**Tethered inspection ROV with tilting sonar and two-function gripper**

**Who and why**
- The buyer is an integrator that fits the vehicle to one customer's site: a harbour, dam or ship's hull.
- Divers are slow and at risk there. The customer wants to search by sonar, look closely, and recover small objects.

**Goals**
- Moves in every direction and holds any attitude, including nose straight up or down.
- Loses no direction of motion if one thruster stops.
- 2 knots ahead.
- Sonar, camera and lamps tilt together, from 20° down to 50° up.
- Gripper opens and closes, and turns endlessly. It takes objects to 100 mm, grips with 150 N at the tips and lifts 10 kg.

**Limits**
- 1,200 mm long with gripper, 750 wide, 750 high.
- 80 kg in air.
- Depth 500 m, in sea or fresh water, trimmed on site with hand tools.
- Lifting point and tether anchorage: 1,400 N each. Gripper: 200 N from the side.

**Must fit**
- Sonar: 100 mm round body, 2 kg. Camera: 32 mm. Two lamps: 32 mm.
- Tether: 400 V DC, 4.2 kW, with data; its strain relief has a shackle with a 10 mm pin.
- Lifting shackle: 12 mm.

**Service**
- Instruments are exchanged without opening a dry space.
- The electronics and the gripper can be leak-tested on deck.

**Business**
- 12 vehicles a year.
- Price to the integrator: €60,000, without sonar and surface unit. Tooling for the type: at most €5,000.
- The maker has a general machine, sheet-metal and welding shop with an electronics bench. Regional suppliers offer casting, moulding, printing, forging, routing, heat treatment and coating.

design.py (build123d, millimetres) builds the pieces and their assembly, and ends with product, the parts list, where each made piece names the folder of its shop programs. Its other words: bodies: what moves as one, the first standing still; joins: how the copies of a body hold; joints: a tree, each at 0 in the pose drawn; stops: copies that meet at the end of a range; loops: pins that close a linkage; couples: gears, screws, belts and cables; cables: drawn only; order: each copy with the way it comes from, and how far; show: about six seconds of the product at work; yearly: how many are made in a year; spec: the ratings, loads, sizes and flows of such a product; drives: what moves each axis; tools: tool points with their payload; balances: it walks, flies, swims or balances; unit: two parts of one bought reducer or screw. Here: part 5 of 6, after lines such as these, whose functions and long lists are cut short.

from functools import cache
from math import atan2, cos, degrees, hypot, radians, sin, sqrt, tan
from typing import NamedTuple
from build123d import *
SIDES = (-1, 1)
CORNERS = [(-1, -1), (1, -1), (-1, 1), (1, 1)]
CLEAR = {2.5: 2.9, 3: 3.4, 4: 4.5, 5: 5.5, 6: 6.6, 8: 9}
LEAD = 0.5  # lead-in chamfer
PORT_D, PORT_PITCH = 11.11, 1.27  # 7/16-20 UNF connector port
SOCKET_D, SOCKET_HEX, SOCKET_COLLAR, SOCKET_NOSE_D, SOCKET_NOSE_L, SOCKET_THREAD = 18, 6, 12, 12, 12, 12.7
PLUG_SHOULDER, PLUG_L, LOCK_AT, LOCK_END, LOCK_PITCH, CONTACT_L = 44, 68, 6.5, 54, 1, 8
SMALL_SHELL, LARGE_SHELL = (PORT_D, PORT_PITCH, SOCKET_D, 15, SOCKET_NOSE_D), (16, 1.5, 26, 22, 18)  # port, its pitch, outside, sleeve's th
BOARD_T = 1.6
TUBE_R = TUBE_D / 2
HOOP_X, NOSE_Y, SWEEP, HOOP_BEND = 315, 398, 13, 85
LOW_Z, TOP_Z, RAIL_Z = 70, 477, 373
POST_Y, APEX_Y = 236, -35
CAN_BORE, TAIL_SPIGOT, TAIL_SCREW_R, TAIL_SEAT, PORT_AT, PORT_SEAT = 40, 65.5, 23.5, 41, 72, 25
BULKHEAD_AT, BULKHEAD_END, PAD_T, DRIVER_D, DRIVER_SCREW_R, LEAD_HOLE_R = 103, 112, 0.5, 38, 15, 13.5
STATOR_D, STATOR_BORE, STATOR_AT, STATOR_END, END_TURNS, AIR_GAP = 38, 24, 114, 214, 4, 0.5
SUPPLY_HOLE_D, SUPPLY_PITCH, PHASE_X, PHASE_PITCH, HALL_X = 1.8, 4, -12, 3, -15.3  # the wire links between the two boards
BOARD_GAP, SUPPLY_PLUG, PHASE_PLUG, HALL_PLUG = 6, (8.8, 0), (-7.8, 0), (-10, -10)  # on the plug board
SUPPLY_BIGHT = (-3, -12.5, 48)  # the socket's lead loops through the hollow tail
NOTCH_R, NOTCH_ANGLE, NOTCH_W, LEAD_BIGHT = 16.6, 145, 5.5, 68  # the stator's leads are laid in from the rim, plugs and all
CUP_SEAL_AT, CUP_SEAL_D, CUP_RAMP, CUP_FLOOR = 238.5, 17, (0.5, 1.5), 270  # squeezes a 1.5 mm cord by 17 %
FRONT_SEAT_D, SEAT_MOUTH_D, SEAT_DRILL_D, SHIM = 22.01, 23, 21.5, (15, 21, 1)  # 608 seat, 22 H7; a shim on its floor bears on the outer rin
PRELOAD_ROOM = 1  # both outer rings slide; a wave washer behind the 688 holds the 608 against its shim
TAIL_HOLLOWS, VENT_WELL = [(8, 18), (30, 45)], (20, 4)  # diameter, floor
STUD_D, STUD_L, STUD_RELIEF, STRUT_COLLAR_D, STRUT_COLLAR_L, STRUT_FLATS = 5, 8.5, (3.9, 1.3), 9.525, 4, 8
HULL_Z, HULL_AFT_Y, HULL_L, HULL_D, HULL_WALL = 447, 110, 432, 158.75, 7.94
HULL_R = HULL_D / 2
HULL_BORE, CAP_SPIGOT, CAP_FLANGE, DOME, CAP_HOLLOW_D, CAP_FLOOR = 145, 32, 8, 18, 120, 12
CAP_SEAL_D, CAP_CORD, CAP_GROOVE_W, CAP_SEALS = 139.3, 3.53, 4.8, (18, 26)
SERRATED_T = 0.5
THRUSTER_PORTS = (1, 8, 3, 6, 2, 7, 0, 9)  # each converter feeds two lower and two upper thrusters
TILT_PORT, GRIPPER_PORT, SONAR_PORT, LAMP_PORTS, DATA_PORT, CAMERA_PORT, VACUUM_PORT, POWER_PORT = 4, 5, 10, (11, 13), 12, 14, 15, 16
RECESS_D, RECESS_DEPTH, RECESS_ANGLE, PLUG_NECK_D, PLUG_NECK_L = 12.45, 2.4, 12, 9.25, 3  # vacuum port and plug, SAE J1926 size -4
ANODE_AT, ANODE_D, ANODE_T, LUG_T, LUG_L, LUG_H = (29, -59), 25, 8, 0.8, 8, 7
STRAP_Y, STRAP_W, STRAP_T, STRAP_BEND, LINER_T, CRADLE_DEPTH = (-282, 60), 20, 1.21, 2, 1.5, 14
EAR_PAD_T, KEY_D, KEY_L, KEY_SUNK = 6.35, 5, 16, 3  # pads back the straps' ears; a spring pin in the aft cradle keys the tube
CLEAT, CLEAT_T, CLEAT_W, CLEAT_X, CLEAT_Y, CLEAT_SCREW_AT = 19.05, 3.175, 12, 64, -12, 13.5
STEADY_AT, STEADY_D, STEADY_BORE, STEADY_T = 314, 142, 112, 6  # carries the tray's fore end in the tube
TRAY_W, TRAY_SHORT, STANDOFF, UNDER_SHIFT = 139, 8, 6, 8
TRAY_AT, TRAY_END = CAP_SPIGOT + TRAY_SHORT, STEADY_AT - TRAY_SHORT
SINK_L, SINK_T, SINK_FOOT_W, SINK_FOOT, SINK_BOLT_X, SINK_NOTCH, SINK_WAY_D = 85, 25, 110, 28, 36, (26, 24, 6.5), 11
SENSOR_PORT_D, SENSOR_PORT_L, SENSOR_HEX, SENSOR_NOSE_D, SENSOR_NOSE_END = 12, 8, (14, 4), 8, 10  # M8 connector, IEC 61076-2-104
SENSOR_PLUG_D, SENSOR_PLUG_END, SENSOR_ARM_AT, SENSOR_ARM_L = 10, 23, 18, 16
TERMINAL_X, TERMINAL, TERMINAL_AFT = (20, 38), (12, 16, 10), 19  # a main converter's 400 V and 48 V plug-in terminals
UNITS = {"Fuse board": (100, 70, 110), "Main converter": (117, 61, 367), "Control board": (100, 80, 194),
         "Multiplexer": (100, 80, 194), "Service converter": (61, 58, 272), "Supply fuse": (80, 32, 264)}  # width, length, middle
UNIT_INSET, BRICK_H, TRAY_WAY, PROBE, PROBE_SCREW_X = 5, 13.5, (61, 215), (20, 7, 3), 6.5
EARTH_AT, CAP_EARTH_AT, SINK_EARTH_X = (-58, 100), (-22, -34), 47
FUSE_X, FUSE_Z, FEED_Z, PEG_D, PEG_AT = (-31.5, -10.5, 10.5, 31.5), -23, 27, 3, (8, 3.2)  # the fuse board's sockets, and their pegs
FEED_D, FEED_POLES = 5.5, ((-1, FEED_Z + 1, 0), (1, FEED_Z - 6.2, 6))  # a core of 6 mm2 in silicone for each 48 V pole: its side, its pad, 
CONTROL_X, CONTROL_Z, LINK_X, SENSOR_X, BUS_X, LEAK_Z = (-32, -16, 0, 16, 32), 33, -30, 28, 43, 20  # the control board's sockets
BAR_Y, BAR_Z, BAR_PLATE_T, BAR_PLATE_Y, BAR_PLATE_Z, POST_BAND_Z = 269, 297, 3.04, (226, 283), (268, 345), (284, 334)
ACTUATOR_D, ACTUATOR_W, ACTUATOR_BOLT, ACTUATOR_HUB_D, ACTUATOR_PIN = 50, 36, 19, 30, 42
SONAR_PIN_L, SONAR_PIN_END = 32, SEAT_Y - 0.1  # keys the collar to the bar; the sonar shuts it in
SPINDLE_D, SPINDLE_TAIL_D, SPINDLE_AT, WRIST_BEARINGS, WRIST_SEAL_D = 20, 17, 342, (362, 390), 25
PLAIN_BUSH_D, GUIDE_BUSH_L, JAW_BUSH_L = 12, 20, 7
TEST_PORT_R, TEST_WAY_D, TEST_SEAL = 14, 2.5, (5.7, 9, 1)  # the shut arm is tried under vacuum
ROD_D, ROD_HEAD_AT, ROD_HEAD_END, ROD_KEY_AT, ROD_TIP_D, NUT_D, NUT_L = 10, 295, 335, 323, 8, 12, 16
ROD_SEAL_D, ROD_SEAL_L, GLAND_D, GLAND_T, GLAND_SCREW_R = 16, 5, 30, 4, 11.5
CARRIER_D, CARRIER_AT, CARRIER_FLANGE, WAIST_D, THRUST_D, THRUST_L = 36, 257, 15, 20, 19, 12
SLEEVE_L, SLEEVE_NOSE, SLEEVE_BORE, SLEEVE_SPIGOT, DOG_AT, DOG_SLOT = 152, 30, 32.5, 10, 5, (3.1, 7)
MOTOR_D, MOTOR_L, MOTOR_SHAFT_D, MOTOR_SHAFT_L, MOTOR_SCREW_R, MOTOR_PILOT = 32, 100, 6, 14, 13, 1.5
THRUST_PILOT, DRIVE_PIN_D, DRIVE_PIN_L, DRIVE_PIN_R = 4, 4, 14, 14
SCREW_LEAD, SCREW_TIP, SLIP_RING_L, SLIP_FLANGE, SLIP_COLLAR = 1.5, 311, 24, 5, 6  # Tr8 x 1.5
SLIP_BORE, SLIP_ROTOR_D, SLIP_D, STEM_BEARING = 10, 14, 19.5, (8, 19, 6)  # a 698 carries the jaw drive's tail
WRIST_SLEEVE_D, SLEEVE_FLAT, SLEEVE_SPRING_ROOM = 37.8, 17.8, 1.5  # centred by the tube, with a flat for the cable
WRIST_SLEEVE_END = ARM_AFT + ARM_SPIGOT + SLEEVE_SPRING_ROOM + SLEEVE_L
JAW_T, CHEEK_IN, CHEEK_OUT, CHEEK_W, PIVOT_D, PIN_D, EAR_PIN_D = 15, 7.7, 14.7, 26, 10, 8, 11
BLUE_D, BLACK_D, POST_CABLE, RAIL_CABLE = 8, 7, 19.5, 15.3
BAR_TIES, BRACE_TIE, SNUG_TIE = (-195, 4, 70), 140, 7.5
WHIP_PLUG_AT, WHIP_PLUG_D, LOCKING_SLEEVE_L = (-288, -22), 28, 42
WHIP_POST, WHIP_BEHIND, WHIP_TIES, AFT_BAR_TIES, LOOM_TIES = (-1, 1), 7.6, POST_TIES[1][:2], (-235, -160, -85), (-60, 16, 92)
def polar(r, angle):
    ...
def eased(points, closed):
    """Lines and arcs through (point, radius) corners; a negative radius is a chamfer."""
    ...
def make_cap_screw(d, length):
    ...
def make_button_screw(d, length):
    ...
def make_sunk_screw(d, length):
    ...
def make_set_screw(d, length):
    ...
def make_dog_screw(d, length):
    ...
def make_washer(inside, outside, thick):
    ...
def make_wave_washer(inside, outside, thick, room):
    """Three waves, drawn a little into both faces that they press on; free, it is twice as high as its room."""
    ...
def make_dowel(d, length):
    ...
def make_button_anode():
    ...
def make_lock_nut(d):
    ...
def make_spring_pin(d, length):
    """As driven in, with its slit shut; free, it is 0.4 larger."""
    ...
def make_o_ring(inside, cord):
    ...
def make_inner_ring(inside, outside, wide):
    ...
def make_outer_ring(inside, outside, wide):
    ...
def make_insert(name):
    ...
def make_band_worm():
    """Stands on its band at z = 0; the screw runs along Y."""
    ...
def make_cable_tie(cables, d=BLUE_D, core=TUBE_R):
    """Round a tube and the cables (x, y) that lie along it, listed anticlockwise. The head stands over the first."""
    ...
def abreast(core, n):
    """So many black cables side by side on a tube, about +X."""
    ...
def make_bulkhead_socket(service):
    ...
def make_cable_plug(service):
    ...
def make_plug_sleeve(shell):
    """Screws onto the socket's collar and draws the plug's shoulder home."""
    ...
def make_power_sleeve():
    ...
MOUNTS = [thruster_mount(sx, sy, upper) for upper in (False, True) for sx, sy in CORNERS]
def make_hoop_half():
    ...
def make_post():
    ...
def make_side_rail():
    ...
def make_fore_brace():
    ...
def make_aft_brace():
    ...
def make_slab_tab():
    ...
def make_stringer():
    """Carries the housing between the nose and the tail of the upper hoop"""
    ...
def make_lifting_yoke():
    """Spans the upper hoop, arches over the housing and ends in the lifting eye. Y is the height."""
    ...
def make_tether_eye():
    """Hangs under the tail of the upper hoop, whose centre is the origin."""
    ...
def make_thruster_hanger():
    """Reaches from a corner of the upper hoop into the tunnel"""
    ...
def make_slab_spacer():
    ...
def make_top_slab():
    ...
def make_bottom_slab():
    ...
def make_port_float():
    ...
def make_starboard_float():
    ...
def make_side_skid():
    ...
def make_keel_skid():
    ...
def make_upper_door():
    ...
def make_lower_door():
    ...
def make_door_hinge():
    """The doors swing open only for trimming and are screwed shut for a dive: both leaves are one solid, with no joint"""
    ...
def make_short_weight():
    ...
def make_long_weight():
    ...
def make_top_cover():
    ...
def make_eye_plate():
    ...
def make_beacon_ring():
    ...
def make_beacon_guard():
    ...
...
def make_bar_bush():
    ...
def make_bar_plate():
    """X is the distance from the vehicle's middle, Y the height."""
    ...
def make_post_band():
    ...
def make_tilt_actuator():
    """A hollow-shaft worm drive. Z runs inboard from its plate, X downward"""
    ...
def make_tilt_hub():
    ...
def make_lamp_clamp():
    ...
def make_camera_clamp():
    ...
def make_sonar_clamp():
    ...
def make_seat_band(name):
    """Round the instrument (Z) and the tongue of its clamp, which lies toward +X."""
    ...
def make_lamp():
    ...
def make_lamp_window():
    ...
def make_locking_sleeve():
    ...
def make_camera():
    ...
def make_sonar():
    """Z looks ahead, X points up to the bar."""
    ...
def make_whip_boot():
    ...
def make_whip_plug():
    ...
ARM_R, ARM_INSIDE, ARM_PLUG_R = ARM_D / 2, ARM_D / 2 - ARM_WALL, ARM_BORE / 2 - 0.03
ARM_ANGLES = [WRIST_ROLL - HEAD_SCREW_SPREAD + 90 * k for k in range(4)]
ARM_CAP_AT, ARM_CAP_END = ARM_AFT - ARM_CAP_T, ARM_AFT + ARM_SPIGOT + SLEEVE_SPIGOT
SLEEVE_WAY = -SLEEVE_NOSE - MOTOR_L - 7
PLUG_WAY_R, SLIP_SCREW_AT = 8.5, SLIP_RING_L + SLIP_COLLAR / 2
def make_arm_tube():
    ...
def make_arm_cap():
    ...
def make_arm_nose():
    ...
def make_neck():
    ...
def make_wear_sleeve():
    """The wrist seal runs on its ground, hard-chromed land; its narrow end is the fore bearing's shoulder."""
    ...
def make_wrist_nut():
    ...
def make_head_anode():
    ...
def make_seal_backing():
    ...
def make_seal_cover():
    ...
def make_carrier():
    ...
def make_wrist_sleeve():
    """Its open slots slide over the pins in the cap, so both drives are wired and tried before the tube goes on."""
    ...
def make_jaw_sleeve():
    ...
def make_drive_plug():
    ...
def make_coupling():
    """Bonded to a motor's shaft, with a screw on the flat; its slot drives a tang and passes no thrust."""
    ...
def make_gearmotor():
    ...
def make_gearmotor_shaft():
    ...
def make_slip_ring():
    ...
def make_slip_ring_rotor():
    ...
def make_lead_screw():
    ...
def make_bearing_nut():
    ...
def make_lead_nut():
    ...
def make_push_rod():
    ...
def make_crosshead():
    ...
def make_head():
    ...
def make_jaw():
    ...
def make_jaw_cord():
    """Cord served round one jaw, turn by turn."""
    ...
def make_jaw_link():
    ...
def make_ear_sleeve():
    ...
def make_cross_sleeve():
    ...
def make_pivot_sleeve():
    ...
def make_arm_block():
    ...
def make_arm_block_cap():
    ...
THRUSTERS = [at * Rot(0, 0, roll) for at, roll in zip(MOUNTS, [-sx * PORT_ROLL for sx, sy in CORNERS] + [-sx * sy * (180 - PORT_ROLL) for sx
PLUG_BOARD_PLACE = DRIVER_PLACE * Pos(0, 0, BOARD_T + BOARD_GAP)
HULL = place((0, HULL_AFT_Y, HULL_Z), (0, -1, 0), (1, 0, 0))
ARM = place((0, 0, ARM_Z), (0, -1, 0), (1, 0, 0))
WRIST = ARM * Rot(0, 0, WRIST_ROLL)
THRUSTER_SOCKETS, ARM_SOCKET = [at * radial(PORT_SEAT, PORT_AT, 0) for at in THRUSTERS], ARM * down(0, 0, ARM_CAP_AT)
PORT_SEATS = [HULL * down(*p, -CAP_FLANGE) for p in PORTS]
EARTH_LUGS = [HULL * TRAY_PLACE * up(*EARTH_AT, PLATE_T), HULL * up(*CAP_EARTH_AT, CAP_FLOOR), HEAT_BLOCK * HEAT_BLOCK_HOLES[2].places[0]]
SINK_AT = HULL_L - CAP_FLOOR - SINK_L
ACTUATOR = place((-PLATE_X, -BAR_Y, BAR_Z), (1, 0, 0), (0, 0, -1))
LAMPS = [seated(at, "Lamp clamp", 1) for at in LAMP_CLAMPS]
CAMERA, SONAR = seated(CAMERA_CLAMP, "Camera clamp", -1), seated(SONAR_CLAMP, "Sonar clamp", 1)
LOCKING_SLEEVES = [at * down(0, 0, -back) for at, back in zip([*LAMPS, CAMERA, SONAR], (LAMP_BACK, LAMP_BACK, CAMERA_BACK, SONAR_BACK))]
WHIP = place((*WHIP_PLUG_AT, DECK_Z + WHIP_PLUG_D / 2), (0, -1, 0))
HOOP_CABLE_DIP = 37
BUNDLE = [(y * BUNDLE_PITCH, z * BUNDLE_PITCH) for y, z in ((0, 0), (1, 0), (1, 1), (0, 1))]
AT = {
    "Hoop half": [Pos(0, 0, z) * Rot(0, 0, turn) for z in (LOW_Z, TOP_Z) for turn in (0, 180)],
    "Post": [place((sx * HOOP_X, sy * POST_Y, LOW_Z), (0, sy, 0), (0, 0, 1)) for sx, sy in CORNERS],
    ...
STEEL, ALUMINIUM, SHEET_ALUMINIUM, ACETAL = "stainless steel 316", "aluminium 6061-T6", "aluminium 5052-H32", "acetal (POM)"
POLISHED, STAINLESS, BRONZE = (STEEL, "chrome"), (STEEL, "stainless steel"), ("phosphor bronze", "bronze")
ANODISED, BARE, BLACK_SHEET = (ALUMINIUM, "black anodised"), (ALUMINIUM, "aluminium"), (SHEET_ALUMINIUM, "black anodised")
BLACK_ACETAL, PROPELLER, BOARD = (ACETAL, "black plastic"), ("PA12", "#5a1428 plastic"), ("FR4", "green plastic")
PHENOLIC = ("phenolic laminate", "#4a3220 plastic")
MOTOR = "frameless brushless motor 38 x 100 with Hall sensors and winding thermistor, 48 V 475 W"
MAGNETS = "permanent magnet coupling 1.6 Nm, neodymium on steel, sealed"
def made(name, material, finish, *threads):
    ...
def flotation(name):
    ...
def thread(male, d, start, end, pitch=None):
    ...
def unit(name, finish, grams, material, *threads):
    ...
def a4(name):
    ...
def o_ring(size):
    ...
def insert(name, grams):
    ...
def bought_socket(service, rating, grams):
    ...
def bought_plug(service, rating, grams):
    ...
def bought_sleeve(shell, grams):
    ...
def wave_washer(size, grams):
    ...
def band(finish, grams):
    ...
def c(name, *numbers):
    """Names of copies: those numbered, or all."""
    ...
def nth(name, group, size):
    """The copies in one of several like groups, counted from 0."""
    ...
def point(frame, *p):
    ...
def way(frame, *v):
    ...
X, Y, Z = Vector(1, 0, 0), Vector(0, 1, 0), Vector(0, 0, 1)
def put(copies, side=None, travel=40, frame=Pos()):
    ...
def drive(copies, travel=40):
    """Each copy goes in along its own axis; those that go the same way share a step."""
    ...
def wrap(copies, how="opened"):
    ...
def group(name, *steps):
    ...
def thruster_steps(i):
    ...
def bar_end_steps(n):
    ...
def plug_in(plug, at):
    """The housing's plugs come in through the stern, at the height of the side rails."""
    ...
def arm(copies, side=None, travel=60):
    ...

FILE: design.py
GRIPPER_STEPS = [
    group("rod", put("Push rod-1"), arm("Lead nut-1", -Z)),
    group("lead screw", put("Lead screw-1"), arm(["Thrust bearing outer-1", "Thrust bearing inner-1"], -Z), arm("Bearing nut-1", -Z)),
    group("nose", put("Arm nose-1"), arm("Arm seal-2", -Z), arm(["Wrist bearing outer-1", "Wrist bearing inner-1"], -Z),
          arm(["Wrist bearing outer-2", "Wrist bearing inner-2"], Z), arm("Seal backing-1", Z), arm("Wrist seal-1", Z)),
    *[group(f"motor {n}", put([f"{name} gearmotor-1", f"{name} motor shaft-1"]), arm(f"Coupling-{n}", Z), *drive(c("Coupling screw", n))) for n, name in ((1, "Wrist"), (2, "Jaw"))],
    group("wrist drive", put("Wrist sleeve-1"), arm(["Stem bearing outer-1", "Stem bearing inner-1"], Z), arm("@motor 1", -Z, 170),
          *drive(c("Wrist motor screw")), arm(["Slip ring-1", "Slip ring rotor-1"], Z), *drive(c("Flange washer")), *drive(c("Flange screw"), 50)),
    group("jaw drive", put("Carrier-1"), arm("@rod", Z, 80), *drive(["Rod key-1"]), arm("@lead screw", -Z), arm(c("Drive pin"), -Z), arm("Jaw sleeve-1", -Z),
          arm("@motor 2", -Z, 170), *drive(c("Jaw motor screw"), 140), arm("Drive plug-1", -Z), *drive(c("Sleeve pin", 3, 4))),
    group("arm cap", put("Arm cap-1"), arm(["Arm seal-1", "Sleeve washer-1"], Z), *drive(["Actuator socket-3", "Button anode-9", *c("Sleeve pin", 1, 2)]),
          *drive(["Button anode screw-9"])),
    *[group(f"jaw {n}", put(f"Jaw-{n}"), *drive(c("Ear sleeve", n) + c("Jaw bush", n))) for n in (1, 2)],
    group("gripper", put("Neck-1"), arm("Guide bush-1", Z), arm("Guide bush-2", Z), arm("Wear sleeve seal-1", -Z, 80), arm("Wear sleeve-1", -Z, 80),
          arm("@nose", -Z, 70), arm("Wrist nut-1", -Z), arm("@jaw drive", -Z, 170),
          *drive(c("Hub screw")), arm("@wrist drive", -Z), *drive(c("Slip ring screw")), arm("Arm tube-1", -Z, 480),
          *[{"put": [copy], "path": [way(ARM, 0, 0, 45), way(ARM, *polar(30, a), 0)]} for copy, a in zip(nth("Arm screw", 1, 4), ARM_ANGLES)],
          arm("@arm cap", -Z), *drive(nth("Arm screw", 0, 4)),
          arm("Rod seal-1", Z), arm("Seal cover-1", Z), *drive(c("Seal cover screw"), 60), *drive(c("Test port seal")), *drive(c("Test port screw")),
          arm("Head-1", Z), *drive(c("Head anode"), 100), *drive(c("Head screw") + c("Head anode screw"), 120),
          arm("Crosshead-1", Z, 80), *drive(["Crosshead pin-1", "Cross sleeve-1"], 60), arm("@jaw 1", X), arm("@jaw 2", -X), *drive(["Pivot sleeve-1"]),
          *drive(c("Pivot washer")), *drive(["Pivot screw-1"], 60), *drive(["Pivot nut-1"]), arm("Jaw link-1", Y), arm("Jaw link-3", -Y), arm("Jaw link-4", Y),
          arm("Jaw link-2", -Y), *drive(c("Link washer")), *drive(c("Link screw"), 70), *drive(c("Link nut")), wrap(["Jaw cord-1"], "wound")),
    {"put": ["@gripper"], "path": [[0, 0, 5], [0, -560, 0]]}, put(c("Arm block cap"), Z), *drive(c("Block cap screw"), 70),
]
THRUSTER_STEPS = [
    put(nth("Thruster saddle", 0, 4), Z, 20),
    *[{"put": [copy], "path": [way(at, -20, 0, 0), way(at, 0, 0, 260)]} for copy, at in zip(nth("Thruster saddle", 1, 4), MOUNTS[4:])],
    *[step for i in range(8) for step in thruster_steps(i)],
    *[{"put": [f"@thruster {i + 1}"], "path": [[0, 0, 40], [-sx * 60, 0, 0], [0, sy * 450, 0]]} for i, (sx, sy) in enumerate(CORNERS)],
    *[put(f"@thruster {i + 1}", Z, 380, MOUNTS[i]) for i in range(4, 8)], wrap(c("Band liner"), "wound"), wrap(c("Thruster band")),
    *drive(nth("Band worm", 0, 16), 12),
]
BAR_STEPS = [
    group("tilt bar", put("Cross bar-1"), *drive(c("Trunnion", 1, 2)), put("Sonar clamp-1", -X, 280), put("Lamp clamp-1", -X, 180), put("Camera clamp-1", X, 320),
          put("Lamp clamp-2", X, 180), *drive(c("Sonar pin") + c("Clamp screw")), put(["Tilt actuator-1", "Tilt hub-1"], -X, 70), put("Tilt pin-1", Z, 50),
          *bar_end_steps(1), *bar_end_steps(2), *drive(c("Actuator screw")),
          *[put([f"Lamp-{n}", f"Lamp window-{n}"], Z, 80, at) for n, at in zip((1, 2), LAMPS)], put("Camera-1", -X, 40, CAMERA), put("Sonar-1", -X, 40, SONAR),
          wrap([*c("Lamp band"), "Camera band-1", *c("Sonar band")]), *drive(c("Band worm")[24:], 12)),
    {"put": ["@tilt bar"], "path": [[0, -300, 0]]},
    group("aft bar", put("Cross bar-2"), *drive(c("Trunnion", 3, 4)), *bar_end_steps(3), *bar_end_steps(4)), put("@aft bar", Y, 220), wrap(c("Post band")),
    *drive(nth("Band worm", 2, 8), 12),
]
PLUGS = list(zip([copy for piece in ("Cable plug", "Lamp plug", "Actuator plug", "Signal plug", "Power plug") for copy in c(piece)],
                 c("Plug sleeve") + c("Power sleeve"), AT["Plug sleeve"] + AT["Power sleeve"]))
PLUGS.sort(key=lambda plug: round(hypot(plug[2].position.X, plug[2].position.Z - HULL_Z)))  # from the middle of the rear cap outward
HARNESS_STEPS = [
    *[step for n, (plug, sleeve, at) in enumerate(PLUGS, 1) for step in (group(f"plug {n}", put(plug), put(sleeve, Z, PLUG_L, at)), plug_in(f"@plug {n}", at))],
    *drive(c("Locking sleeve"), 16), put(["Whip boot-1", "Whip plug-1"], Z, 30),
    wrap([copy for piece in ("Post tie", "Hoop tie", "Rail tie", "Bar tie", "Whip tie", "Aft bar tie", "Loom tie", "Bundle tie") for copy in c(piece)], "tied"),
]


# Cables

def cable(d, finish, points, body="frame", moving=0):
    """Through corner points, with bends of 3.1 diameters; the first so many stations move with the body."""
    corners = [(Vector(p), 3.1 * d * (0 < k < len(points) - 1)) for k, p in enumerate(points)]
    edges = eased(corners, False)
    stations = [(edges[0] @ 0, edges[0] % 0)]
    for edge in edges:
        if edge.length < d / 2 and len(stations) > 1:
            stations.pop()
        stations.append((edge @ 1, edge % 1))
    return {"d": d, "finish": finish,
            "through": [[body if k < moving else "frame", [round(v, 2) for v in p], [round(v, 4) for v in t]] for k, (p, t) in enumerate(stations)]}


def to_port(n, lead):
    """The last stretch, into a plug on the rear cap."""
    return from_plug(PORT_SEATS[n], lead)[::-1]


def from_plug(socket, lead):
    return [point(socket, 0, 0, PLUG_L), point(socket, 0, 0, PLUG_L + lead)]


def inside(d, finish, frame, points, body="frame"):
    return cable(d, finish, [point(frame, *p) for p in points], body, 2 * len(points))


BLUE, BLACK, RED, EARTH = "#2a5fc8 plastic", "black rubber", "red plastic", "green and yellow plastic"
ON_POST, ON_RAIL = HOOP_X - POST_CABLE, HOOP_X - RAIL_CABLE
ON_HOOP, UNDER_HOOP = HOOP_X - polar(POST_CABLE, HOOP_CABLE_DIP)[0], TOP_Z - polar(POST_CABLE, HOOP_CABLE_DIP)[1]
THRUSTER_RUNS = [  # straight lead out of the plug, corners on the port side, place in the bundle, straight lead into the housing
    (18, [(ON_POST, -296, 113), (ON_POST, -POST_Y, 130), (ON_POST, -POST_Y, UNDER_HOOP - 3), (ON_HOOP, -190, UNDER_HOOP), (ON_HOOP, 168, UNDER_HOOP),
          (240, 170, 428)], 3, 32),
    (24, [(ON_POST, POST_Y, 96), (ON_POST, POST_Y, 446), (255, 184, 436)], 2, 48),
    (25, [(ON_RAIL, -125, RAIL_Z), (ON_RAIL, 165, RAIL_Z), (235, 175, 388)], 1, 76),
    (36, [(215, 160, 370)], 0, 40),
]
CABLES = []
for i, port in enumerate(THRUSTER_PORTS):
    lead, corners, n, last = THRUSTER_RUNS[i // 2]
    at, top = THRUSTERS[i], PLUG_BOARD_PLACE.position.Z - BOARD_T
    corners = corners + [point(AT["Bundle tie"][1], *BUNDLE[n], -s * 14) for s in SIDES]
    CABLES += [cable(BLUE_D, BLUE, [*from_plug(THRUSTER_SOCKETS[i], lead), *[(SIDES[i % 2] * x, y, z) for x, y, z in corners], *to_port(port, last)]),
               inside(3, RED, at, [(PORT_SEAT - SOCKET_THREAD, 0, PORT_AT), (*SUPPLY_BIGHT[:2], PORT_AT), SUPPLY_BIGHT,
                                   *[(SUPPLY_PLUG[0], SUPPLY_PLUG[1] + 2.5, z) for z in (SUPPLY_BIGHT[2], top)]]),
               *[inside(1.3, "copper", at, [(x, 0, top + BOARD_T), (x, 0, top + BOARD_T + BOARD_GAP)]) for x in (LEAD_HOLE_R, PHASE_X)]]
    # Flat cables: the phases, 3 x 1 mm2 in PTFE, and the Hall sensors with the thermistor
    for d, r, bight, (x, y) in ((1.7, NOTCH_R + 1, LEAD_BIGHT, PHASE_PLUG), (1.5, NOTCH_R - 1, LEAD_BIGHT + 4, HALL_PLUG)):
        CABLES.append(inside(d, BLACK, at, [(*polar(r, -NOTCH_ANGLE), STATOR_AT), (*polar(r, -NOTCH_ANGLE), bight), (x, -y, bight), (x, -y, top)]))
BIGHTS = [  # the slack that the bar takes up as it tilts: straight lead out of the plug, corners, place in the loom, corners behind the housing, lead into it
    (62, [(-70, -150, 298)], 0, [(-60, 160, 364), (-64, 232, 400)], 44),
    (62, [(70, -150, 298)], 3, [(60, 160, 364), (64, 232, 400)], 44),
    (40, [(26, -90, 235), (20, -50, 270)], 2, [(36, 165, 360), (34, 220, 375)], 30),
    (30, [(-62, -30, 188), (-40, -5, 240)], 1, [(-36, 165, 360), (-34, 220, 375)], 30),
]
OVER_STRAP = [(STRAP_Y[1] + y, drop * (LINER_T + STRAP_T)) for y, drop in ((-28, 0), (-12, 1), (12, 1), (28, 0))]
for at, port, (lead, bight, n, corners, last), finish in zip(LOCKING_SLEEVES, (*LAMP_PORTS, CAMERA_PORT, SONAR_PORT), BIGHTS, (BLUE, BLACK, BLACK, BLACK)):
    under, x = abreast(HULL_R, 4)[n]
    loom = [(x, y, HULL_Z - under - drop) for y, drop in [(LOOM_TIES[0] - 50, 0), *OVER_STRAP, (LOOM_TIES[-1] + 25, 0)]]
    CABLES.append(cable(BLACK_D, finish, [point(at, 0, 0, SOCKET_NOSE_L), point(at, 0, 0, LOCKING_SLEEVE_L + lead), *bight, *loom, *corners,
                                          *to_port(port, last)], "tilt bar", 2))
UPPER_LANE, LOWER_LANE = [(BAR_Y - out, BAR_Z - down) for out, down in abreast(TUBE_R, 2)]
SPLICE = (-25, 245, 350)  # moulded; the data pairs leave the whip here
CABLES += [
    cable(BLACK_D, BLACK, [*[point(ACTUATOR, 0, ACTUATOR_D / 2 + lead, 20) for lead in (0, 40)], (-296, -38, 272), (-296, 74, 252),
                           (-294, 170, 260), (-281, 218, 292), (-256, *UPPER_LANE), (AFT_BAR_TIES[-1] + 22, *UPPER_LANE), *to_port(TILT_PORT, 88)]),
    cable(BLACK_D, BLACK, [*from_plug(ARM_SOCKET, 58), *to_port(GRIPPER_PORT, 50)]),
    cable(BLACK_D, BLACK, [point(WHIP, 0, 0, 0), point(WHIP, 0, 0, -25), (-301, 70, 76.5), (-301, 150, 76.5), *[(-ON_POST, POST_Y + WHIP_BEHIND, z) for z in (76.5, LOWER_LANE[1])],
                           (-255, *LOWER_LANE), (AFT_BAR_TIES[-1] + 35, *LOWER_LANE), SPLICE, *to_port(POWER_PORT, 40)]),
    cable(BLACK_D, BLACK, [SPLICE, *to_port(DATA_PORT, 56)]),
]


def terminal(name, side, x, z, high):
    """Straight up from a unit's terminal, z from its middle, to the height at which the wire runs."""
    seat, rise = unit_seat(name, side).position, STANDOFF + BOARD_T if name in dict(BOARD_SEATS) else BRICK_H
    return [(x, seat.Y + side * rise, seat.Z + z), (x, side * high, seat.Z + z)]


def earth(n, lead):
    """Straight up from an earth lug's barrel."""
    return [point(HULL.inverse() * EARTH_LUGS[n], 0, -LUG_L, LUG_H + z) for z in (0, lead)]


def from_port(n, d, finish, end):
    return inside(d, finish, HULL, [*end, (*end[-1][:2], 62), (*PORTS[n], 24), (*PORTS[n], SOCKET_THREAD - CAP_FLANGE)])


def jumper(d, finish, start, end, through=()):
    return inside(d, finish, HULL, [*start, *through, *end[::-1]])

def converter_way(side, x, end, lead):
    """Along the housing, out of the after (-1) or fore (1) end of a main converter's terminal."""
    z = UNITS["Main converter"][2] - TERMINAL_AFT + end * TERMINAL[1] / 2
    return [(x, side * (SINK_T / 2 + BRICK_H + TERMINAL[2] / 2), z + end * out) for out in (0, lead)]


CABLES += [from_port(n, 4, RED, terminal("Fuse board", side, x, FUSE_Z, 34 - 4 * side)) for side, ports in ((1, (2, 3, 6, 7)), (-1, (1, 0, 9, 8))) for n, x in zip(ports, FUSE_X)]
CABLES += [from_port(n, 3, BLACK, terminal("Control board", 1, x, -CONTROL_Z, 42) if x else [*terminal("Control board", 1, x, -CONTROL_Z, 30), (10, 42, 142)])
           for n, x in zip((LAMP_PORTS[0], TILT_PORT, GRIPPER_PORT, GRIPPER_PORT, LAMP_PORTS[1]), CONTROL_X)]
CABLES += [from_port(n, 3, BLACK, terminal("Multiplexer", -1, *at))
           for n, *at in ((SONAR_PORT, -10, -CONTROL_Z, 50), (DATA_PORT, 6, -10, 56), (CAMERA_PORT, 10, -CONTROL_Z, 50))]
CABLES += [jumper(FEED_D, RED if pole > 0 else BLACK, terminal("Fuse board", side, 0, z, high + lift), converter_way(side, pole * TERMINAL_X[1], 1, 54),
                  [(pole * 3.5, side * y, along) for y, along in ((high + lift, 200), (44, 300), (44, 410))])
           for side, high in ((1, 45), (-1, 58)) for pole, z, lift in FEED_POLES]
CABLES += [
    from_port(POWER_PORT, 4, RED, terminal("Supply fuse", -1, -24, 0, 56)),
    jumper(5, RED, terminal("Supply fuse", -1, 12, 0, 62), converter_way(-1, TERMINAL_X[0], -1, 145), [(12, -62, 195)]),
    jumper(4, RED, converter_way(-1, -TERMINAL_X[0], -1, 14), converter_way(1, -TERMINAL_X[0], -1, 14)),
    jumper(3, RED, terminal("Supply fuse", -1, -14, 8, 34), terminal("Service converter", 1, -14, 15, 22), [(-14, y, TRAY_END + 4) for y in (-34, 22)]),
    jumper(3, RED, terminal("Service converter", 1, 0, -20, 24), terminal("Control board", 1, 0, CONTROL_Z, 24)),
    jumper(3, BLACK, terminal("Control board", 1, LINK_X, CONTROL_Z, 22), terminal("Multiplexer", -1, -35, 0, 34), [(-TRAY_WAY[0], y, TRAY_WAY[1]) for y in (22, -33)]),
    jumper(2, BLACK, terminal("Control board", 1, -BUS_X, 0, 28), terminal("Fuse board", 1, FUSE_X[0], FEED_Z, 28)),
    jumper(2, BLACK, terminal("Control board", 1, BUS_X, 0, 22), terminal("Fuse board", -1, -FUSE_X[0], FEED_Z, 32), [(TRAY_WAY[0], y, TRAY_WAY[1] - 12) for y in (22, -30)]),
    jumper(2, BLACK, terminal("Control board", 1, BUS_X, LEAK_Z, 22), [(0, -CLEAT_X, STEADY_AT - z) for z in (PROBE[2], 20)],
           [*[(TRAY_WAY[0], y, TRAY_WAY[1] + 8) for y in (22, -30)], (34, -56, 260)]),
    jumper(3, BLACK, terminal("Control board", 1, SENSOR_X, CONTROL_Z, 22), [(0, SENSOR_ARM_L + y, SINK_AT - SENSOR_ARM_AT) for y in (0, 14)],
           [(SENSOR_X, 22, 310), (SENSOR_X, 44, 310), (SENSOR_X, 44, 235), (8, 32, 235)]),
    inside(3, BLACK, HULL, [(0, 0, SINK_AT + SENSOR_PORT_L), (0, 0, HULL_L - CAP_FLOOR - 18)]),
    jumper(2.5, EARTH, [(*PORTS[POWER_PORT], z) for z in (SOCKET_THREAD - CAP_FLANGE, CAP_SPIGOT)], earth(1, 12)),
    jumper(2.5, EARTH, earth(1, 12), earth(0, 17), [(EARTH_AT[0], -33, 62)]),
    jumper(2.5, EARTH, earth(0, 17), earth(2, 12), [(-52, -42, 150), (-52, -42, 308), (-36, -54, 308), (-36, -54, 222), (-38, -34, 222), (-38, -34, 300)]),
]
SLEEVE_GAP = (SLEEVE_FLAT + ARM_INSIDE) / 2
WRIST_WAY = WRIST_SLEEVE_END + SLEEVE_WAY
CABLES += [
    inside(4, BLACK, ARM, [(0, 0, ARM_CAP_AT + SOCKET_THREAD), (0, 0, WRIST_SLEEVE_END - SLEEVE_NOSE - MOTOR_L)]),
    inside(0.5, RED, ARM, [(3, 0, ARM_CAP_AT + SOCKET_THREAD), (6, 0, WRIST_WAY - 8), (SLEEVE_GAP, 0, WRIST_WAY), (SLEEVE_GAP, 0, WRIST_SLEEVE_END + 10),
                           (SLIP_D / 2, 0, WRIST_SLEEVE_END + 16)]),  # flat cable
    *[inside(1.6, finish, WRIST, [(PLUG_WAY_R, s, WRIST_SLEEVE_END + SLIP_RING_L + SLIP_COLLAR), (PLUG_WAY_R, s, CARRIER_AT - SLEEVE_NOSE - MOTOR_L)], "wrist")
      for s, finish in zip(SIDES, (RED, BLACK))],
]


def copies(name, piece):
    return [at * piece for at in AT[name]]


if __name__ == "__main__":
    assembly = Compound(children=[
        *copies("Hoop half", make_hoop_half()),  # Hoop half
        *copies("Post", make_post()),  # Post
        *copies("Side rail", make_side_rail()),  # Side rail
        *copies("Fore brace", make_fore_brace()),  # Fore brace
        *copies("Aft brace", make_aft_brace()),  # Aft brace
        *copies("Slab tab", make_slab_tab()),  # Slab tab
        *copies("Stringer", make_stringer()),  # Stringer
        *copies("Lifting yoke", make_lifting_yoke()),  # Lifting yoke
        *copies("Thruster hanger", make_thruster_hanger()),  # Thruster hanger
        *copies("Tether eye", make_tether_eye()),  # Tether eye
        *copies("Top slab", make_top_slab()),  # Top slab
        *copies("Bottom slab", make_bottom_slab()),  # Bottom slab
        *copies("Starboard float", make_starboard_float()),  # Starboard float
        *copies("Port float", make_port_float()),  # Port float
        *copies("Slab spacer", make_slab_spacer()),  # Slab spacer
        *copies("Slab washer", make_washer(8.4, 16, 1.6)),  # Slab washer
        *copies("Slab screw", make_cap_screw(8, 20)),  # Slab screw
        *copies("Large insert", make_insert("Large insert")),  # Large insert
        *copies("Block insert", make_insert("Block insert")),  # Block insert
        *copies("Small insert", make_insert("Small insert")),  # Small insert
        *copies("Float washer", make_washer(6.4, 18, 1.6)),  # Float washer
        *copies("Float screw", make_cap_screw(6, 60)),  # Float screw
        *copies("Side skid", make_side_skid()),  # Side skid
        *copies("Keel skid", make_keel_skid()),  # Keel skid
        *copies("Keel screw", make_sunk_screw(4, 12)),  # Keel screw
        *copies("Short weight", make_short_weight()),  # Short weight
        *copies("Long weight", make_long_weight()),  # Long weight
        *copies("Upper door", make_upper_door()),  # Upper door
        *copies("Lower door", make_lower_door()),  # Lower door
        *copies("Door hinge", make_door_hinge()),  # Door hinge
        *copies("Door screw", make_button_screw(4, 6)),  # Door screw
        *copies("Hinge screw", make_button_screw(4, 10)),  # Hinge screw
        *copies("Latch screw", make_sunk_screw(6, 16)),  # Latch screw
        *copies("Top cover", make_top_cover()),  # Top cover
        *copies("Cover screw", make_cap_screw(6, 12)),  # Cover screw
        *copies("Eye plate", make_eye_plate()),  # Eye plate
        *copies("Beacon", make_beacon()),  # Beacon
        *copies("Beacon ring", make_beacon_ring()),  # Beacon ring
        *copies("Beacon guard", make_beacon_guard()),  # Beacon guard
        *copies("Ring screw", make_button_screw(4, 10)),  # Ring screw
        *copies("Pedestal foot", make_pedestal_foot()),  # Pedestal foot
        *copies("Pedestal blade", make_pedestal_blade()),  # Pedestal blade
        *copies("Foot washer", make_washer(6.4, 12, 1.6)),  # Foot washer
        *copies("Foot screw", make_cap_screw(6, 20)),  # Foot screw
        *copies("Thruster saddle", make_thruster_saddle()),  # Thruster saddle
        *copies("Band liner", make_band_liner()),  # Band liner
        *copies("Thruster band", make_thruster_band()),  # Thruster band
        *copies("Motor can", make_motor_can()),  # Motor can
        *copies("Stator", make_stator()),  # Stator
        *copies("Rotor", make_rotor()),  # Rotor
        *copies("Motor shaft", make_motor_shaft()),  # Motor shaft
        *copies("Bearing shim", make_washer(*SHIM)),  # Bearing shim
        *copies("Fixed bearing outer", make_outer_ring(8, 22, 7)),  # Fixed bearing outer
        *copies("Fixed bearing inner", make_inner_ring(8, 22, 7)),  # Fixed bearing inner
        *copies("Tail bearing outer", make_outer_ring(8, 16, 5)),  # Tail bearing outer
        *copies("Tail bearing inner", make_inner_ring(8, 16, 5)),  # Tail bearing inner
        *copies("Bearing plate", make_bearing_plate()),  # Bearing plate
        *copies("Preload washer", make_wave_washer(12.5, 15.7, 0.15, PRELOAD_ROOM)),  # Preload washer
        *copies("Driver pad", make_driver_pad()),  # Driver pad
        *copies("Driver board", make_driver_board()),  # Driver board
        *copies("Board spacer", make_washer(2.7, 5, BOARD_GAP)),  # Board spacer
        *copies("Plug board", make_plug_board()),  # Plug board
        *copies("Driver screw", make_cap_screw(2.5, 16)),  # Driver screw
        *copies("Tail ring", make_tail_ring()),  # Tail ring
        *copies("Tail seal", make_o_ring(37, 2)),  # Tail seal
        *copies("Tail cap", make_tail_cap()),  # Tail cap
        *copies("Tail screw", make_cap_screw(3, 25)),  # Tail screw
        *copies("Vent plug", make_vent_plug()),  # Vent plug
        *copies("Vent seal", make_o_ring(6, 1.5)),  # Vent seal
        *copies("Inner magnet", make_inner_magnet()),  # Inner magnet
        *copies("Magnet screw", make_sunk_screw(3, 12)),  # Magnet screw
        *copies("Cup seal", make_o_ring(CUP_SEAL_D, 1.5)),  # Cup seal
        *copies("Barrier cup", make_barrier_cup()),  # Barrier cup
        *copies("Cup screw", make_sunk_screw(3, 8)),  # Cup screw
        *copies("Outer magnet", make_outer_magnet()),  # Outer magnet
        *copies("Right propeller", make_right_propeller()),  # Right propeller
        *copies("Left propeller", make_left_propeller()),  # Left propeller
        *copies("Propeller bush", make_propeller_bush()),  # Propeller bush
        *copies("Hub bush", make_hub_bush()),  # Hub bush
        *copies("Propeller washer", make_propeller_washer()),  # Propeller washer
        *copies("Propeller screw", make_button_screw(4, 8)),  # Propeller screw
        *copies("Duct strut", make_duct_strut()),  # Duct strut
        *copies("Duct", make_duct()),  # Duct
        *copies("Duct screw", make_sunk_screw(3, 12)),  # Duct screw
        *copies("Button anode", make_button_anode()),  # Button anode
        *copies("Button anode screw", make_sunk_screw(4, 16)),  # Button anode screw
        *copies("Bulkhead socket", make_bulkhead_socket("thruster")),  # Bulkhead socket
        *copies("Cable plug", make_cable_plug("thruster")),  # Cable plug
        *copies("Lamp socket", make_bulkhead_socket("lamp")),  # Lamp socket
        *copies("Lamp plug", make_cable_plug("lamp")),  # Lamp plug
        *copies("Actuator socket", make_bulkhead_socket("actuator")),  # Actuator socket
        *copies("Actuator plug", make_cable_plug("actuator")),  # Actuator plug
        *copies("Signal socket", make_bulkhead_socket("signal")),  # Signal socket
        *copies("Signal plug", make_cable_plug("signal")),  # Signal plug
        *copies("Power socket", make_bulkhead_socket("power")),  # Power socket
        *copies("Power plug", make_cable_plug("power")),  # Power plug
        *copies("Plug sleeve", make_plug_sleeve(SMALL_SHELL)),  # Plug sleeve
        *copies("Power sleeve", make_power_sleeve()),  # Power sleeve
        *copies("Housing tube", make_housing_tube()),  # Housing tube
        *copies("Rear cap", make_rear_cap()),  # Rear cap
        *copies("Front cap", make_front_cap()),  # Front cap
        *copies("Cap seal", make_o_ring(CAP_SEAL_D, CAP_CORD)),  # Cap seal
        *copies("Cap washer", make_washer(4.3, 8, SERRATED_T)),  # Cap washer
        *copies("Cap screw", make_cap_screw(4, 14)),  # Cap screw
        *copies("Depth sensor", make_depth_sensor()),  # Depth sensor
        *copies("Sensor plug", make_sensor_plug()),  # Sensor plug
        *copies("Sensor socket", make_sensor_socket()),  # Sensor socket
        *copies("Vacuum plug", make_vacuum_plug()),  # Vacuum plug
        *copies("Vacuum seal", make_o_ring(8.92, 1.83)),  # Vacuum seal
        *copies("Anode", make_washer(CLEAR[5], ANODE_D, ANODE_T)),  # Anode
        *copies("Anode screw", make_cap_screw(5, 16)),  # Anode screw
        *copies("Tray cleat", make_tray_cleat()),  # Tray cleat
        *copies("Cleat screw", make_cap_screw(4, 8)),  # Cleat screw
        *copies("Tray", make_tray()),  # Tray
        *copies("Earth lug", make_earth_lug()),  # Earth lug
        *copies("Earth screw", make_cap_screw(4, 6)),  # Earth screw
        *copies("Tray steady", make_tray_steady()),  # Tray steady
        *copies("Leak probe", make_leak_probe()),  # Leak probe
        *copies("Probe screw", make_cap_screw(3, 8)),  # Probe screw
        *copies("Heat block", make_heat_block()),  # Heat block
        *copies("Heat block screw", make_cap_screw(6, 40)),  # Heat block screw
        *copies("Main converter", make_main_converter()),  # Main converter
        *copies("Service converter", make_unit("Service converter", BRICK_H)),  # Service converter
        *copies("Multiplexer", make_unit("Multiplexer", BRICK_H)),  # Multiplexer
        *copies("Supply fuse", make_unit("Supply fuse", BRICK_H)),  # Supply fuse
        *copies("Brick screw", make_cap_screw(3, 18)),  # Brick screw
        *copies("Standoff", make_standoff()),  # Standoff
        *copies("Fuse board", make_fuse_board()),  # Fuse board
        *copies("Control board", make_control_board()),  # Control board
        *copies("Board screw", make_cap_screw(3, 5)),  # Board screw
        *copies("Housing cradle", make_housing_cradle()),  # Housing cradle
        *copies("Housing key", make_spring_pin(KEY_D, KEY_L)),  # Housing key
        *copies("Strap liner", make_strap_liner()),  # Strap liner
        *copies("Housing strap", make_housing_strap()),  # Housing strap
        *copies("Ear pad", make_ear_pad()),  # Ear pad
        *copies("Strap screw", make_cap_screw(6, 25)),  # Strap screw
        *copies("Cross bar", make_cross_bar()),  # Cross bar
        *copies("Trunnion", make_trunnion()),  # Trunnion
        *copies("Bar bush", make_bar_bush()),  # Bar bush
        *copies("Bar plate", make_bar_plate()),  # Bar plate
        *copies("Bar washer", make_washer(8.4, 24, 2)),  # Bar washer
        *copies("Bar screw", make_cap_screw(8, 16)),  # Bar screw
        *copies("Post band", make_post_band()),  # Post band
        *copies("Tilt actuator", make_tilt_actuator()),  # Tilt actuator
        *copies("Tilt hub", make_tilt_hub()),  # Tilt hub
        *copies("Tilt pin", make_spring_pin(5, 30)),  # Tilt pin
        *copies("Actuator screw", make_cap_screw(5, 12)),  # Actuator screw
        *copies("Lamp clamp", make_lamp_clamp()),  # Lamp clamp
        *copies("Camera clamp", make_camera_clamp()),  # Camera clamp
        *copies("Sonar clamp", make_sonar_clamp()),  # Sonar clamp
        *copies("Sonar pin", make_dowel(KEY_D, SONAR_PIN_L)),  # Sonar pin
        *copies("Clamp screw", make_cap_screw(5, 20)),  # Clamp screw
        *copies("Lamp", make_lamp()),  # Lamp
        *copies("Lamp window", make_lamp_window()),  # Lamp window
        *copies("Camera", make_camera()),  # Camera
        *copies("Sonar", make_sonar()),  # Sonar
        *copies("Locking sleeve", make_locking_sleeve()),  # Locking sleeve
        *copies("Lamp band", make_seat_band("Lamp clamp")),  # Lamp band
        *copies("Camera band", make_seat_band("Camera clamp")),  # Camera band
        *copies("Sonar band", make_seat_band("Sonar clamp")),  # Sonar band
        *copies("Band worm", make_band_worm()),  # Band worm
        *copies("Arm block", make_arm_block()),  # Arm block
        *copies("Arm block cap", make_arm_block_cap()),  # Arm block cap
        *copies("Block screw", make_cap_screw(6, 40)),  # Block screw
        *copies("Block cap screw", make_cap_screw(6, 25)),  # Block cap screw
        *copies("Arm tube", make_arm_tube()),  # Arm tube
        *copies("Arm cap", make_arm_cap()),  # Arm cap
        *copies("Test port seal", make_washer(*TEST_SEAL)),  # Test port seal
        *copies("Test port screw", make_cap_screw(5, 12)),  # Test port screw
        *copies("Arm nose", make_arm_nose()),  # Arm nose
        *copies("Arm seal", make_o_ring(35.5, 2)),  # Arm seal
        *copies("Arm screw", make_cap_screw(3, 25)),  # Arm screw
        *copies("Wrist bearing outer", make_outer_ring(20, 32, 7)),  # Wrist bearing outer
        *copies("Wrist bearing inner", make_inner_ring(20, 32, 7)),  # Wrist bearing inner
        *copies("Seal backing", make_seal_backing()),  # Seal backing
        *copies("Wrist seal", make_washer(WRIST_SEAL_D, 32, 6)),  # Wrist seal
        *copies("Neck", make_neck()),  # Neck
        *copies("Wear sleeve", make_wear_sleeve()),  # Wear sleeve
        *copies("Wear sleeve seal", make_o_ring(SPINDLE_D, 1.5)),  # Wear sleeve seal
        *copies("Guide bush", make_washer(ROD_D, PLAIN_BUSH_D, GUIDE_BUSH_L)),  # Guide bush
        *copies("Wrist nut", make_wrist_nut()),  # Wrist nut
        *copies("Carrier", make_carrier()),  # Carrier
        *copies("Hub screw", make_dog_screw(6, 12)),  # Hub screw
        *copies("Wrist sleeve", make_wrist_sleeve()),  # Wrist sleeve
        *copies("Sleeve washer", make_wave_washer(33, 37, 0.4, SLEEVE_SPRING_ROOM)),  # Sleeve washer
        *copies("Stem bearing outer", make_outer_ring(*STEM_BEARING)),  # Stem bearing outer
        *copies("Stem bearing inner", make_inner_ring(*STEM_BEARING)),  # Stem bearing inner
        *copies("Jaw sleeve", make_jaw_sleeve()),  # Jaw sleeve
        *copies("Drive pin", make_spring_pin(DRIVE_PIN_D, DRIVE_PIN_L)),  # Drive pin
        *copies("Sleeve pin", make_spring_pin(3, 8)),  # Sleeve pin
        *copies("Wrist gearmotor", make_gearmotor()),  # Wrist gearmotor
        *copies("Wrist motor shaft", make_gearmotor_shaft()),  # Wrist motor shaft
        *copies("Jaw gearmotor", make_gearmotor()),  # Jaw gearmotor
        *copies("Jaw motor shaft", make_gearmotor_shaft()),  # Jaw motor shaft
        *copies("Wrist motor screw", make_cap_screw(3, 35)),  # Wrist motor screw
        *copies("Jaw motor screw", make_cap_screw(3, 50)),  # Jaw motor screw
        *copies("Coupling", make_coupling()),  # Coupling
        *copies("Coupling screw", make_set_screw(4, 5)),  # Coupling screw
        *copies("Slip ring", make_slip_ring()),  # Slip ring
        *copies("Slip ring rotor", make_slip_ring_rotor()),  # Slip ring rotor
        *copies("Slip ring screw", make_set_screw(3, 5)),  # Slip ring screw
        *copies("Flange washer", make_washer(3.2, 7, 0.5)),  # Flange washer
        *copies("Flange screw", make_cap_screw(3, 12)),  # Flange screw
        *copies("Drive plug", make_drive_plug()),  # Drive plug
        *copies("Thrust bearing outer", make_outer_ring(MOTOR_SHAFT_D, THRUST_D, THRUST_L)),  # Thrust bearing outer
        *copies("Thrust bearing inner", make_inner_ring(MOTOR_SHAFT_D, THRUST_D, THRUST_L)),  # Thrust bearing inner
        *copies("Lead screw", make_lead_screw()),  # Lead screw
        *copies("Bearing nut", make_bearing_nut()),  # Bearing nut
        *copies("Lead nut", make_lead_nut()),  # Lead nut
        *copies("Push rod", make_push_rod()),  # Push rod
        *copies("Rod key", make_spring_pin(3, 6)),  # Rod key
        *copies("Rod seal", make_washer(ROD_D - 0.6, ROD_SEAL_D + 0.4, ROD_SEAL_L - 1.4)),  # Rod seal
        *copies("Seal cover", make_seal_cover()),  # Seal cover
        *copies("Seal cover screw", make_sunk_screw(2.5, 8)),  # Seal cover screw
        *copies("Head", make_head()),  # Head
        *copies("Head screw", make_cap_screw(4, 20)),  # Head screw
        *copies("Head anode", make_head_anode()),  # Head anode
        *copies("Head anode screw", make_cap_screw(4, 40)),  # Head anode screw
        *copies("Crosshead", make_crosshead()),  # Crosshead
        *copies("Crosshead pin", make_spring_pin(4, 14)),  # Crosshead pin
        *copies("Jaw", make_jaw()),  # Jaw
        *copies("Jaw bush", make_washer(PIVOT_D + 0.03, PLAIN_BUSH_D, JAW_BUSH_L)),  # Jaw bush
        *copies("Jaw cord", make_jaw_cord()),  # Jaw cord
        *copies("Pivot sleeve", make_pivot_sleeve()),  # Pivot sleeve
        *copies("Pivot washer", make_washer(6.4, 12, 1.6)),  # Pivot washer
        *copies("Pivot screw", make_cap_screw(6, 40)),  # Pivot screw
        *copies("Pivot nut", make_lock_nut(6)),  # Pivot nut
        *copies("Cross sleeve", make_cross_sleeve()),  # Cross sleeve
        *copies("Ear sleeve", make_ear_sleeve()),  # Ear sleeve
        *copies("Jaw link", make_jaw_link()),  # Jaw link
        *copies("Link washer", make_washer(5.3, 10, 1)),  # Link washer
        *copies("Link screw", make_cap_screw(5, 50)),  # Link screw
        *copies("Link nut", make_lock_nut(5)),  # Link nut
        *copies("Whip boot", make_whip_boot()),  # Whip boot
        *copies("Whip plug", make_whip_plug()),  # Whip plug
        *copies("Post tie", make_cable_tie([(POST_CABLE, 0)])),  # Post tie
        *copies("Hoop tie", make_cable_tie([(POST_CABLE, 0)])),  # Hoop tie
        *copies("Rail tie", make_cable_tie([(RAIL_CABLE, 0)])),  # Rail tie
        *copies("Bar tie", make_cable_tie([(SNUG_TIE, 0)])),  # Bar tie
        *copies("Whip tie", make_cable_tie([(POST_CABLE, 0), (POST_CABLE, WHIP_BEHIND - LEAD)])),  # Whip tie
        *copies("Aft bar tie", make_cable_tie(abreast(TUBE_R, 2), BLACK_D)),  # Aft bar tie
        *copies("Loom tie", make_cable_tie(abreast(HULL_R, 4), BLACK_D, HULL_R)),  # Loom tie
        *copies("Bundle tie", make_cable_tie(BUNDLE[1:], core=BLUE_D / 2)),  # Bundle tie
    ])

product = {
    "name": "Eight-thruster inspection ROV with sonar and gripper",
    "yearly": 12,
    "pieces": {
        "Hoop half": made("Hoop half", *POLISHED),
        "Post": made("Post", *POLISHED),
        "Side rail": made("Side rail", *POLISHED),
        "Fore brace": made("Fore brace", *POLISHED),
        "Aft brace": made("Aft brace", *POLISHED),
        "Slab tab": made("Slab tab", *POLISHED),
        "Stringer": made("Stringer", *POLISHED),
        "Lifting yoke": made("Lifting yoke", *STAINLESS),
        "Thruster hanger": made("Thruster hanger", *POLISHED),
        "Tether eye": made("Tether eye", *POLISHED),
        "Top slab": flotation("Top slab"),
        "Bottom slab": flotation("Bottom slab"),
        "Starboard float": flotation("Starboard float"),
        "Port float": flotation("Port float"),
        "Slab spacer": made("Slab spacer", *STAINLESS),
        "Slab washer": a4("ISO7089 M8"),
        "Slab screw": a4("ISO4762 M8x20"),
        "Large insert": insert("Large insert", 12),
        "Block insert": insert("Block insert", 33),
        "Small insert": insert("Small insert", 4),
        "Float washer": unit("wide washer ISO 7093 M6", "stainless steel", 3, STEEL),
        "Float screw": a4("ISO4762 M6x60"),
        "Side skid": made("Side skid", "ABS", "black plastic"),
        "Keel skid": made("Keel skid", "ABS", "#303234 plastic"),
        "Keel screw": a4("ISO10642 M4x12"),
        "Short weight": made("Short weight", *STAINLESS),
        "Long weight": made("Long weight", *STAINLESS),
        "Upper door": made("Upper door", SHEET_ALUMINIUM, "#1c242c anodised"),
        "Lower door": made("Lower door", SHEET_ALUMINIUM, "#4a4a4c anodised"),
        "Door hinge": unit("offset butt hinge 40 x 40", "stainless steel", 28, STEEL),
        "Door screw": a4("ISO7380 M4x6"),
        "Hinge screw": a4("ISO7380 M4x10"),
        "Latch screw": a4("ISO10642 M6x16"),
        "Top cover": made("Top cover", ALUMINIUM, "aluminium"),
        "Cover screw": a4("ISO4762 M6x12"),
        "Eye plate": made("Eye plate", *STAINLESS),
        "Beacon": unit("acoustic locator beacon, self-contained, 500 m", "black plastic", 190, ACETAL),
        "Beacon ring": made("Beacon ring", *STAINLESS),
        "Beacon guard": made("Beacon guard", *STAINLESS),
        "Ring screw": a4("ISO7380 M4x10"),
        "Pedestal foot": made("Pedestal foot", *BLACK_SHEET),
        "Pedestal blade": made("Pedestal blade", *BLACK_SHEET),
        "Foot washer": a4("ISO7089 M6"),
        "Foot screw": a4("ISO4762 M6x20"),
        "Thruster saddle": made("Thruster saddle", *BLACK_ACETAL),
        "Band liner": unit("rubber strip 12 x 1, self-adhesive", "black rubber", 2, "rubber EPDM"),
        "Thruster band": band("#202020 plastic", 12),
        "Motor can": made("Motor can", *ANODISED, *[thread(False, STUD_D, point(at, 0, 0, 0), point(at, 0, 0, -STRUT_HOLES[1].depth)) for at in STRUT_HOLES[1].places]),
        "Stator": unit(MOTOR, "copper", 440, "electrical steel M270-35A"),
        "Rotor": unit(MOTOR, "blackened steel", 240, "steel C45"),
        "Motor shaft": made("Motor shaft", *STAINLESS),
        "Bearing shim": unit("shim ring DIN 988 15 x 21 x 1", "stainless steel", 1.3, STEEL),
        "Fixed bearing outer": {"bought": "BEARING 608"},
        "Fixed bearing inner": {"bought": "BEARING 608"},
        "Tail bearing outer": {"bought": "BEARING 688"},
        "Tail bearing inner": {"bought": "BEARING 688"},
        "Bearing plate": made("Bearing plate", *BARE),
        "Preload washer": wave_washer("12.5 x 15.7 x 0.15, 2 high", 0.1),
        "Driver pad": unit("thermal pad 0.5, die-cut", "grey rubber", 1, "silicone"),
        "Driver board": made("Driver board", *BOARD),
        "Board spacer": unit("round spacer 2.7 x 5 x 6", "brass", 0.7, "brass C360"),

        "Plug board": made("Plug board", *BOARD),
        "Driver screw": a4("ISO4762 M2.5x16"),
        "Tail ring": made("Tail ring", ACETAL, "white plastic"),
        "Tail seal": o_ring("37x2"),
        "Tail cap": made("Tail cap", *ANODISED),
        "Tail screw": a4("ISO4762 M3x25"),
        "Vent plug": unit("flanged blanking plug M6", "white plastic", 1, ACETAL, thread(True, 6, (0, 0, VENT_WELL[1]), (0, 0, TAIL_HOLLOWS[0][1]))),
        "Vent seal": o_ring("6x1.5"),
        "Inner magnet": unit(MAGNETS, "zinc steel", 43, "mild steel S235"),
        "Magnet screw": a4("ISO10642 M3x12"),
        "Cup seal": o_ring("17x1.5"),
        "Barrier cup": made("Barrier cup", *STAINLESS),
        "Cup screw": a4("ISO10642 M3x8"),
        "Outer magnet": unit(MAGNETS, "black plastic", 103, "neodymium magnet"),
        "Right propeller": made("Right propeller", *PROPELLER),
        "Left propeller": made("Left propeller", *PROPELLER),
        "Propeller bush": made("Propeller bush", *PHENOLIC),
        "Hub bush": made("Hub bush", *PHENOLIC),
        "Propeller washer": made("Propeller washer", *POLISHED),
        "Propeller screw": a4("ISO7380 M4x8"),
        "Duct strut": made("Duct strut", *POLISHED, thread(True, STUD_D, (0, 0, -STUD_RELIEF[1]), (0, 0, -STUD_L))),
        "Duct": made("Duct", *BLACK_ACETAL),
        "Duct screw": a4("ISO10642 M3x12"),
        "Button anode": unit("zinc button anode 15 x 8", "zinc steel", 9, "zinc"),
        "Button anode screw": a4("ISO10642 M4x16"),
        "Bulkhead socket": bought_socket("thruster", "300 V 20 A", 18),
        "Cable plug": bought_plug("thruster", "300 V 20 A", 20),
        "Lamp socket": bought_socket("lamp", "300 V 10 A", 18),
        "Lamp plug": bought_plug("lamp", "300 V 10 A", 20),
        "Actuator socket": bought_socket("actuator", "300 V 5 A", 18),
        "Actuator plug": bought_plug("actuator", "300 V 5 A", 20),
        "Signal socket": bought_socket("signal", "300 V 5 A", 18),
        "Signal plug": bought_plug("signal", "300 V 5 A", 20),
        "Power socket": bought_socket("power", "shrouded pins, leading earth and lagging pilot, 600 V 25 A", 45),
        "Power plug": bought_plug("power", "touch-proof female contacts, 600 V 25 A", 45),
        "Plug sleeve": bought_sleeve(SMALL_SHELL, 5),
        "Power sleeve": bought_sleeve(LARGE_SHELL, 9),
        "Housing tube": made("Housing tube", ALUMINIUM, "aluminium"),
        "Rear cap": made("Rear cap", ALUMINIUM, "aluminium"),
        "Front cap": made("Front cap", ALUMINIUM, "#d8d6d2 paint"),
        "Cap seal": o_ring("139.3x3.53"),
        "Cap washer": unit("serrated washer DIN 6798 A 4.3", "stainless steel", 0.1, STEEL),
        "Cap screw": a4("ISO4762 M4x14"),
        "Depth sensor": unit("pressure sensor 60 bar, M10x1, with seal and lead", "stainless steel", 50, STEEL, thread(True, 10, (0, 0, 0), (0, 0, -8), 1)),
        "Sensor plug": unit("angled M8 cable plug, 4 ways, keyed, with coupling ring", "black plastic", 4, "TPU",
                            thread(False, SENSOR_NOSE_D, (0, 0, SENSOR_HEX[1] + LEAD), (0, 0, SENSOR_NOSE_END), 1)),
        "Sensor socket": unit("M8 panel socket, 4 ways, keyed, with free-turning M12 x 1 collar", "brass", 11, "brass C360", thread(True, SENSOR_PORT_D, (0, 0, 0), (0, 0, -SENSOR_PORT_L), 1),
                              thread(True, SENSOR_NOSE_D, (0, 0, SENSOR_HEX[1]), (0, 0, SENSOR_NOSE_END), 1)),
        "Vacuum plug": unit("hollow hex port plug SAE J1926, 7/16-20", "stainless steel", 16, STEEL, thread(True, PORT_D, (0, 0, -PLUG_NECK_L), (0, 0, -SOCKET_THREAD), PORT_PITCH)),
        "Vacuum seal": o_ring("8.92x1.83"),
        "Anode": unit("zinc disc anode 25 x 8", "zinc steel", 26, "zinc"),
        "Anode screw": a4("ISO4762 M5x16"),
        "Tray cleat": made("Tray cleat", *BARE),
        "Cleat screw": a4("ISO4762 M4x8"),
        "Tray": made("Tray", SHEET_ALUMINIUM, "aluminium"),
        "Earth lug": unit("toothed ring lug M4, 2.5 mm2", "copper", 1, "copper"),
        "Earth screw": a4("ISO4762 M4x6"),
        "Tray steady": made("Tray steady", ACETAL, "white plastic"),
        "Leak probe": unit("leak sensor probe with lead", "white plastic", 1, "FR4"),
        "Probe screw": a4("ISO4762 M3x8"),
        "Heat block": made("Heat block", *BARE),
        "Heat block screw": a4("ISO4762 M6x40"),
        "Main converter": unit("isolated bidirectional DC/DC bus converter 400 V to 48 V 2500 W, full brick, with plug-in terminals", "black plastic", 260, ALUMINIUM),
        "Service converter": unit("isolated DC/DC converter 400 V to 24 V 300 W, half brick", "black plastic", 120, ALUMINIUM),
        "Multiplexer": unit("video and Ethernet multiplexer 24 V 6 W", "aluminium", 180, ALUMINIUM),
        "Supply fuse": unit("covered two-pole fuse block with fuses 6.3 x 32, 16 A 400 V DC", "black plastic", 35, "PBT-GF30"),
        "Brick screw": a4("ISO4762 M3x18"),
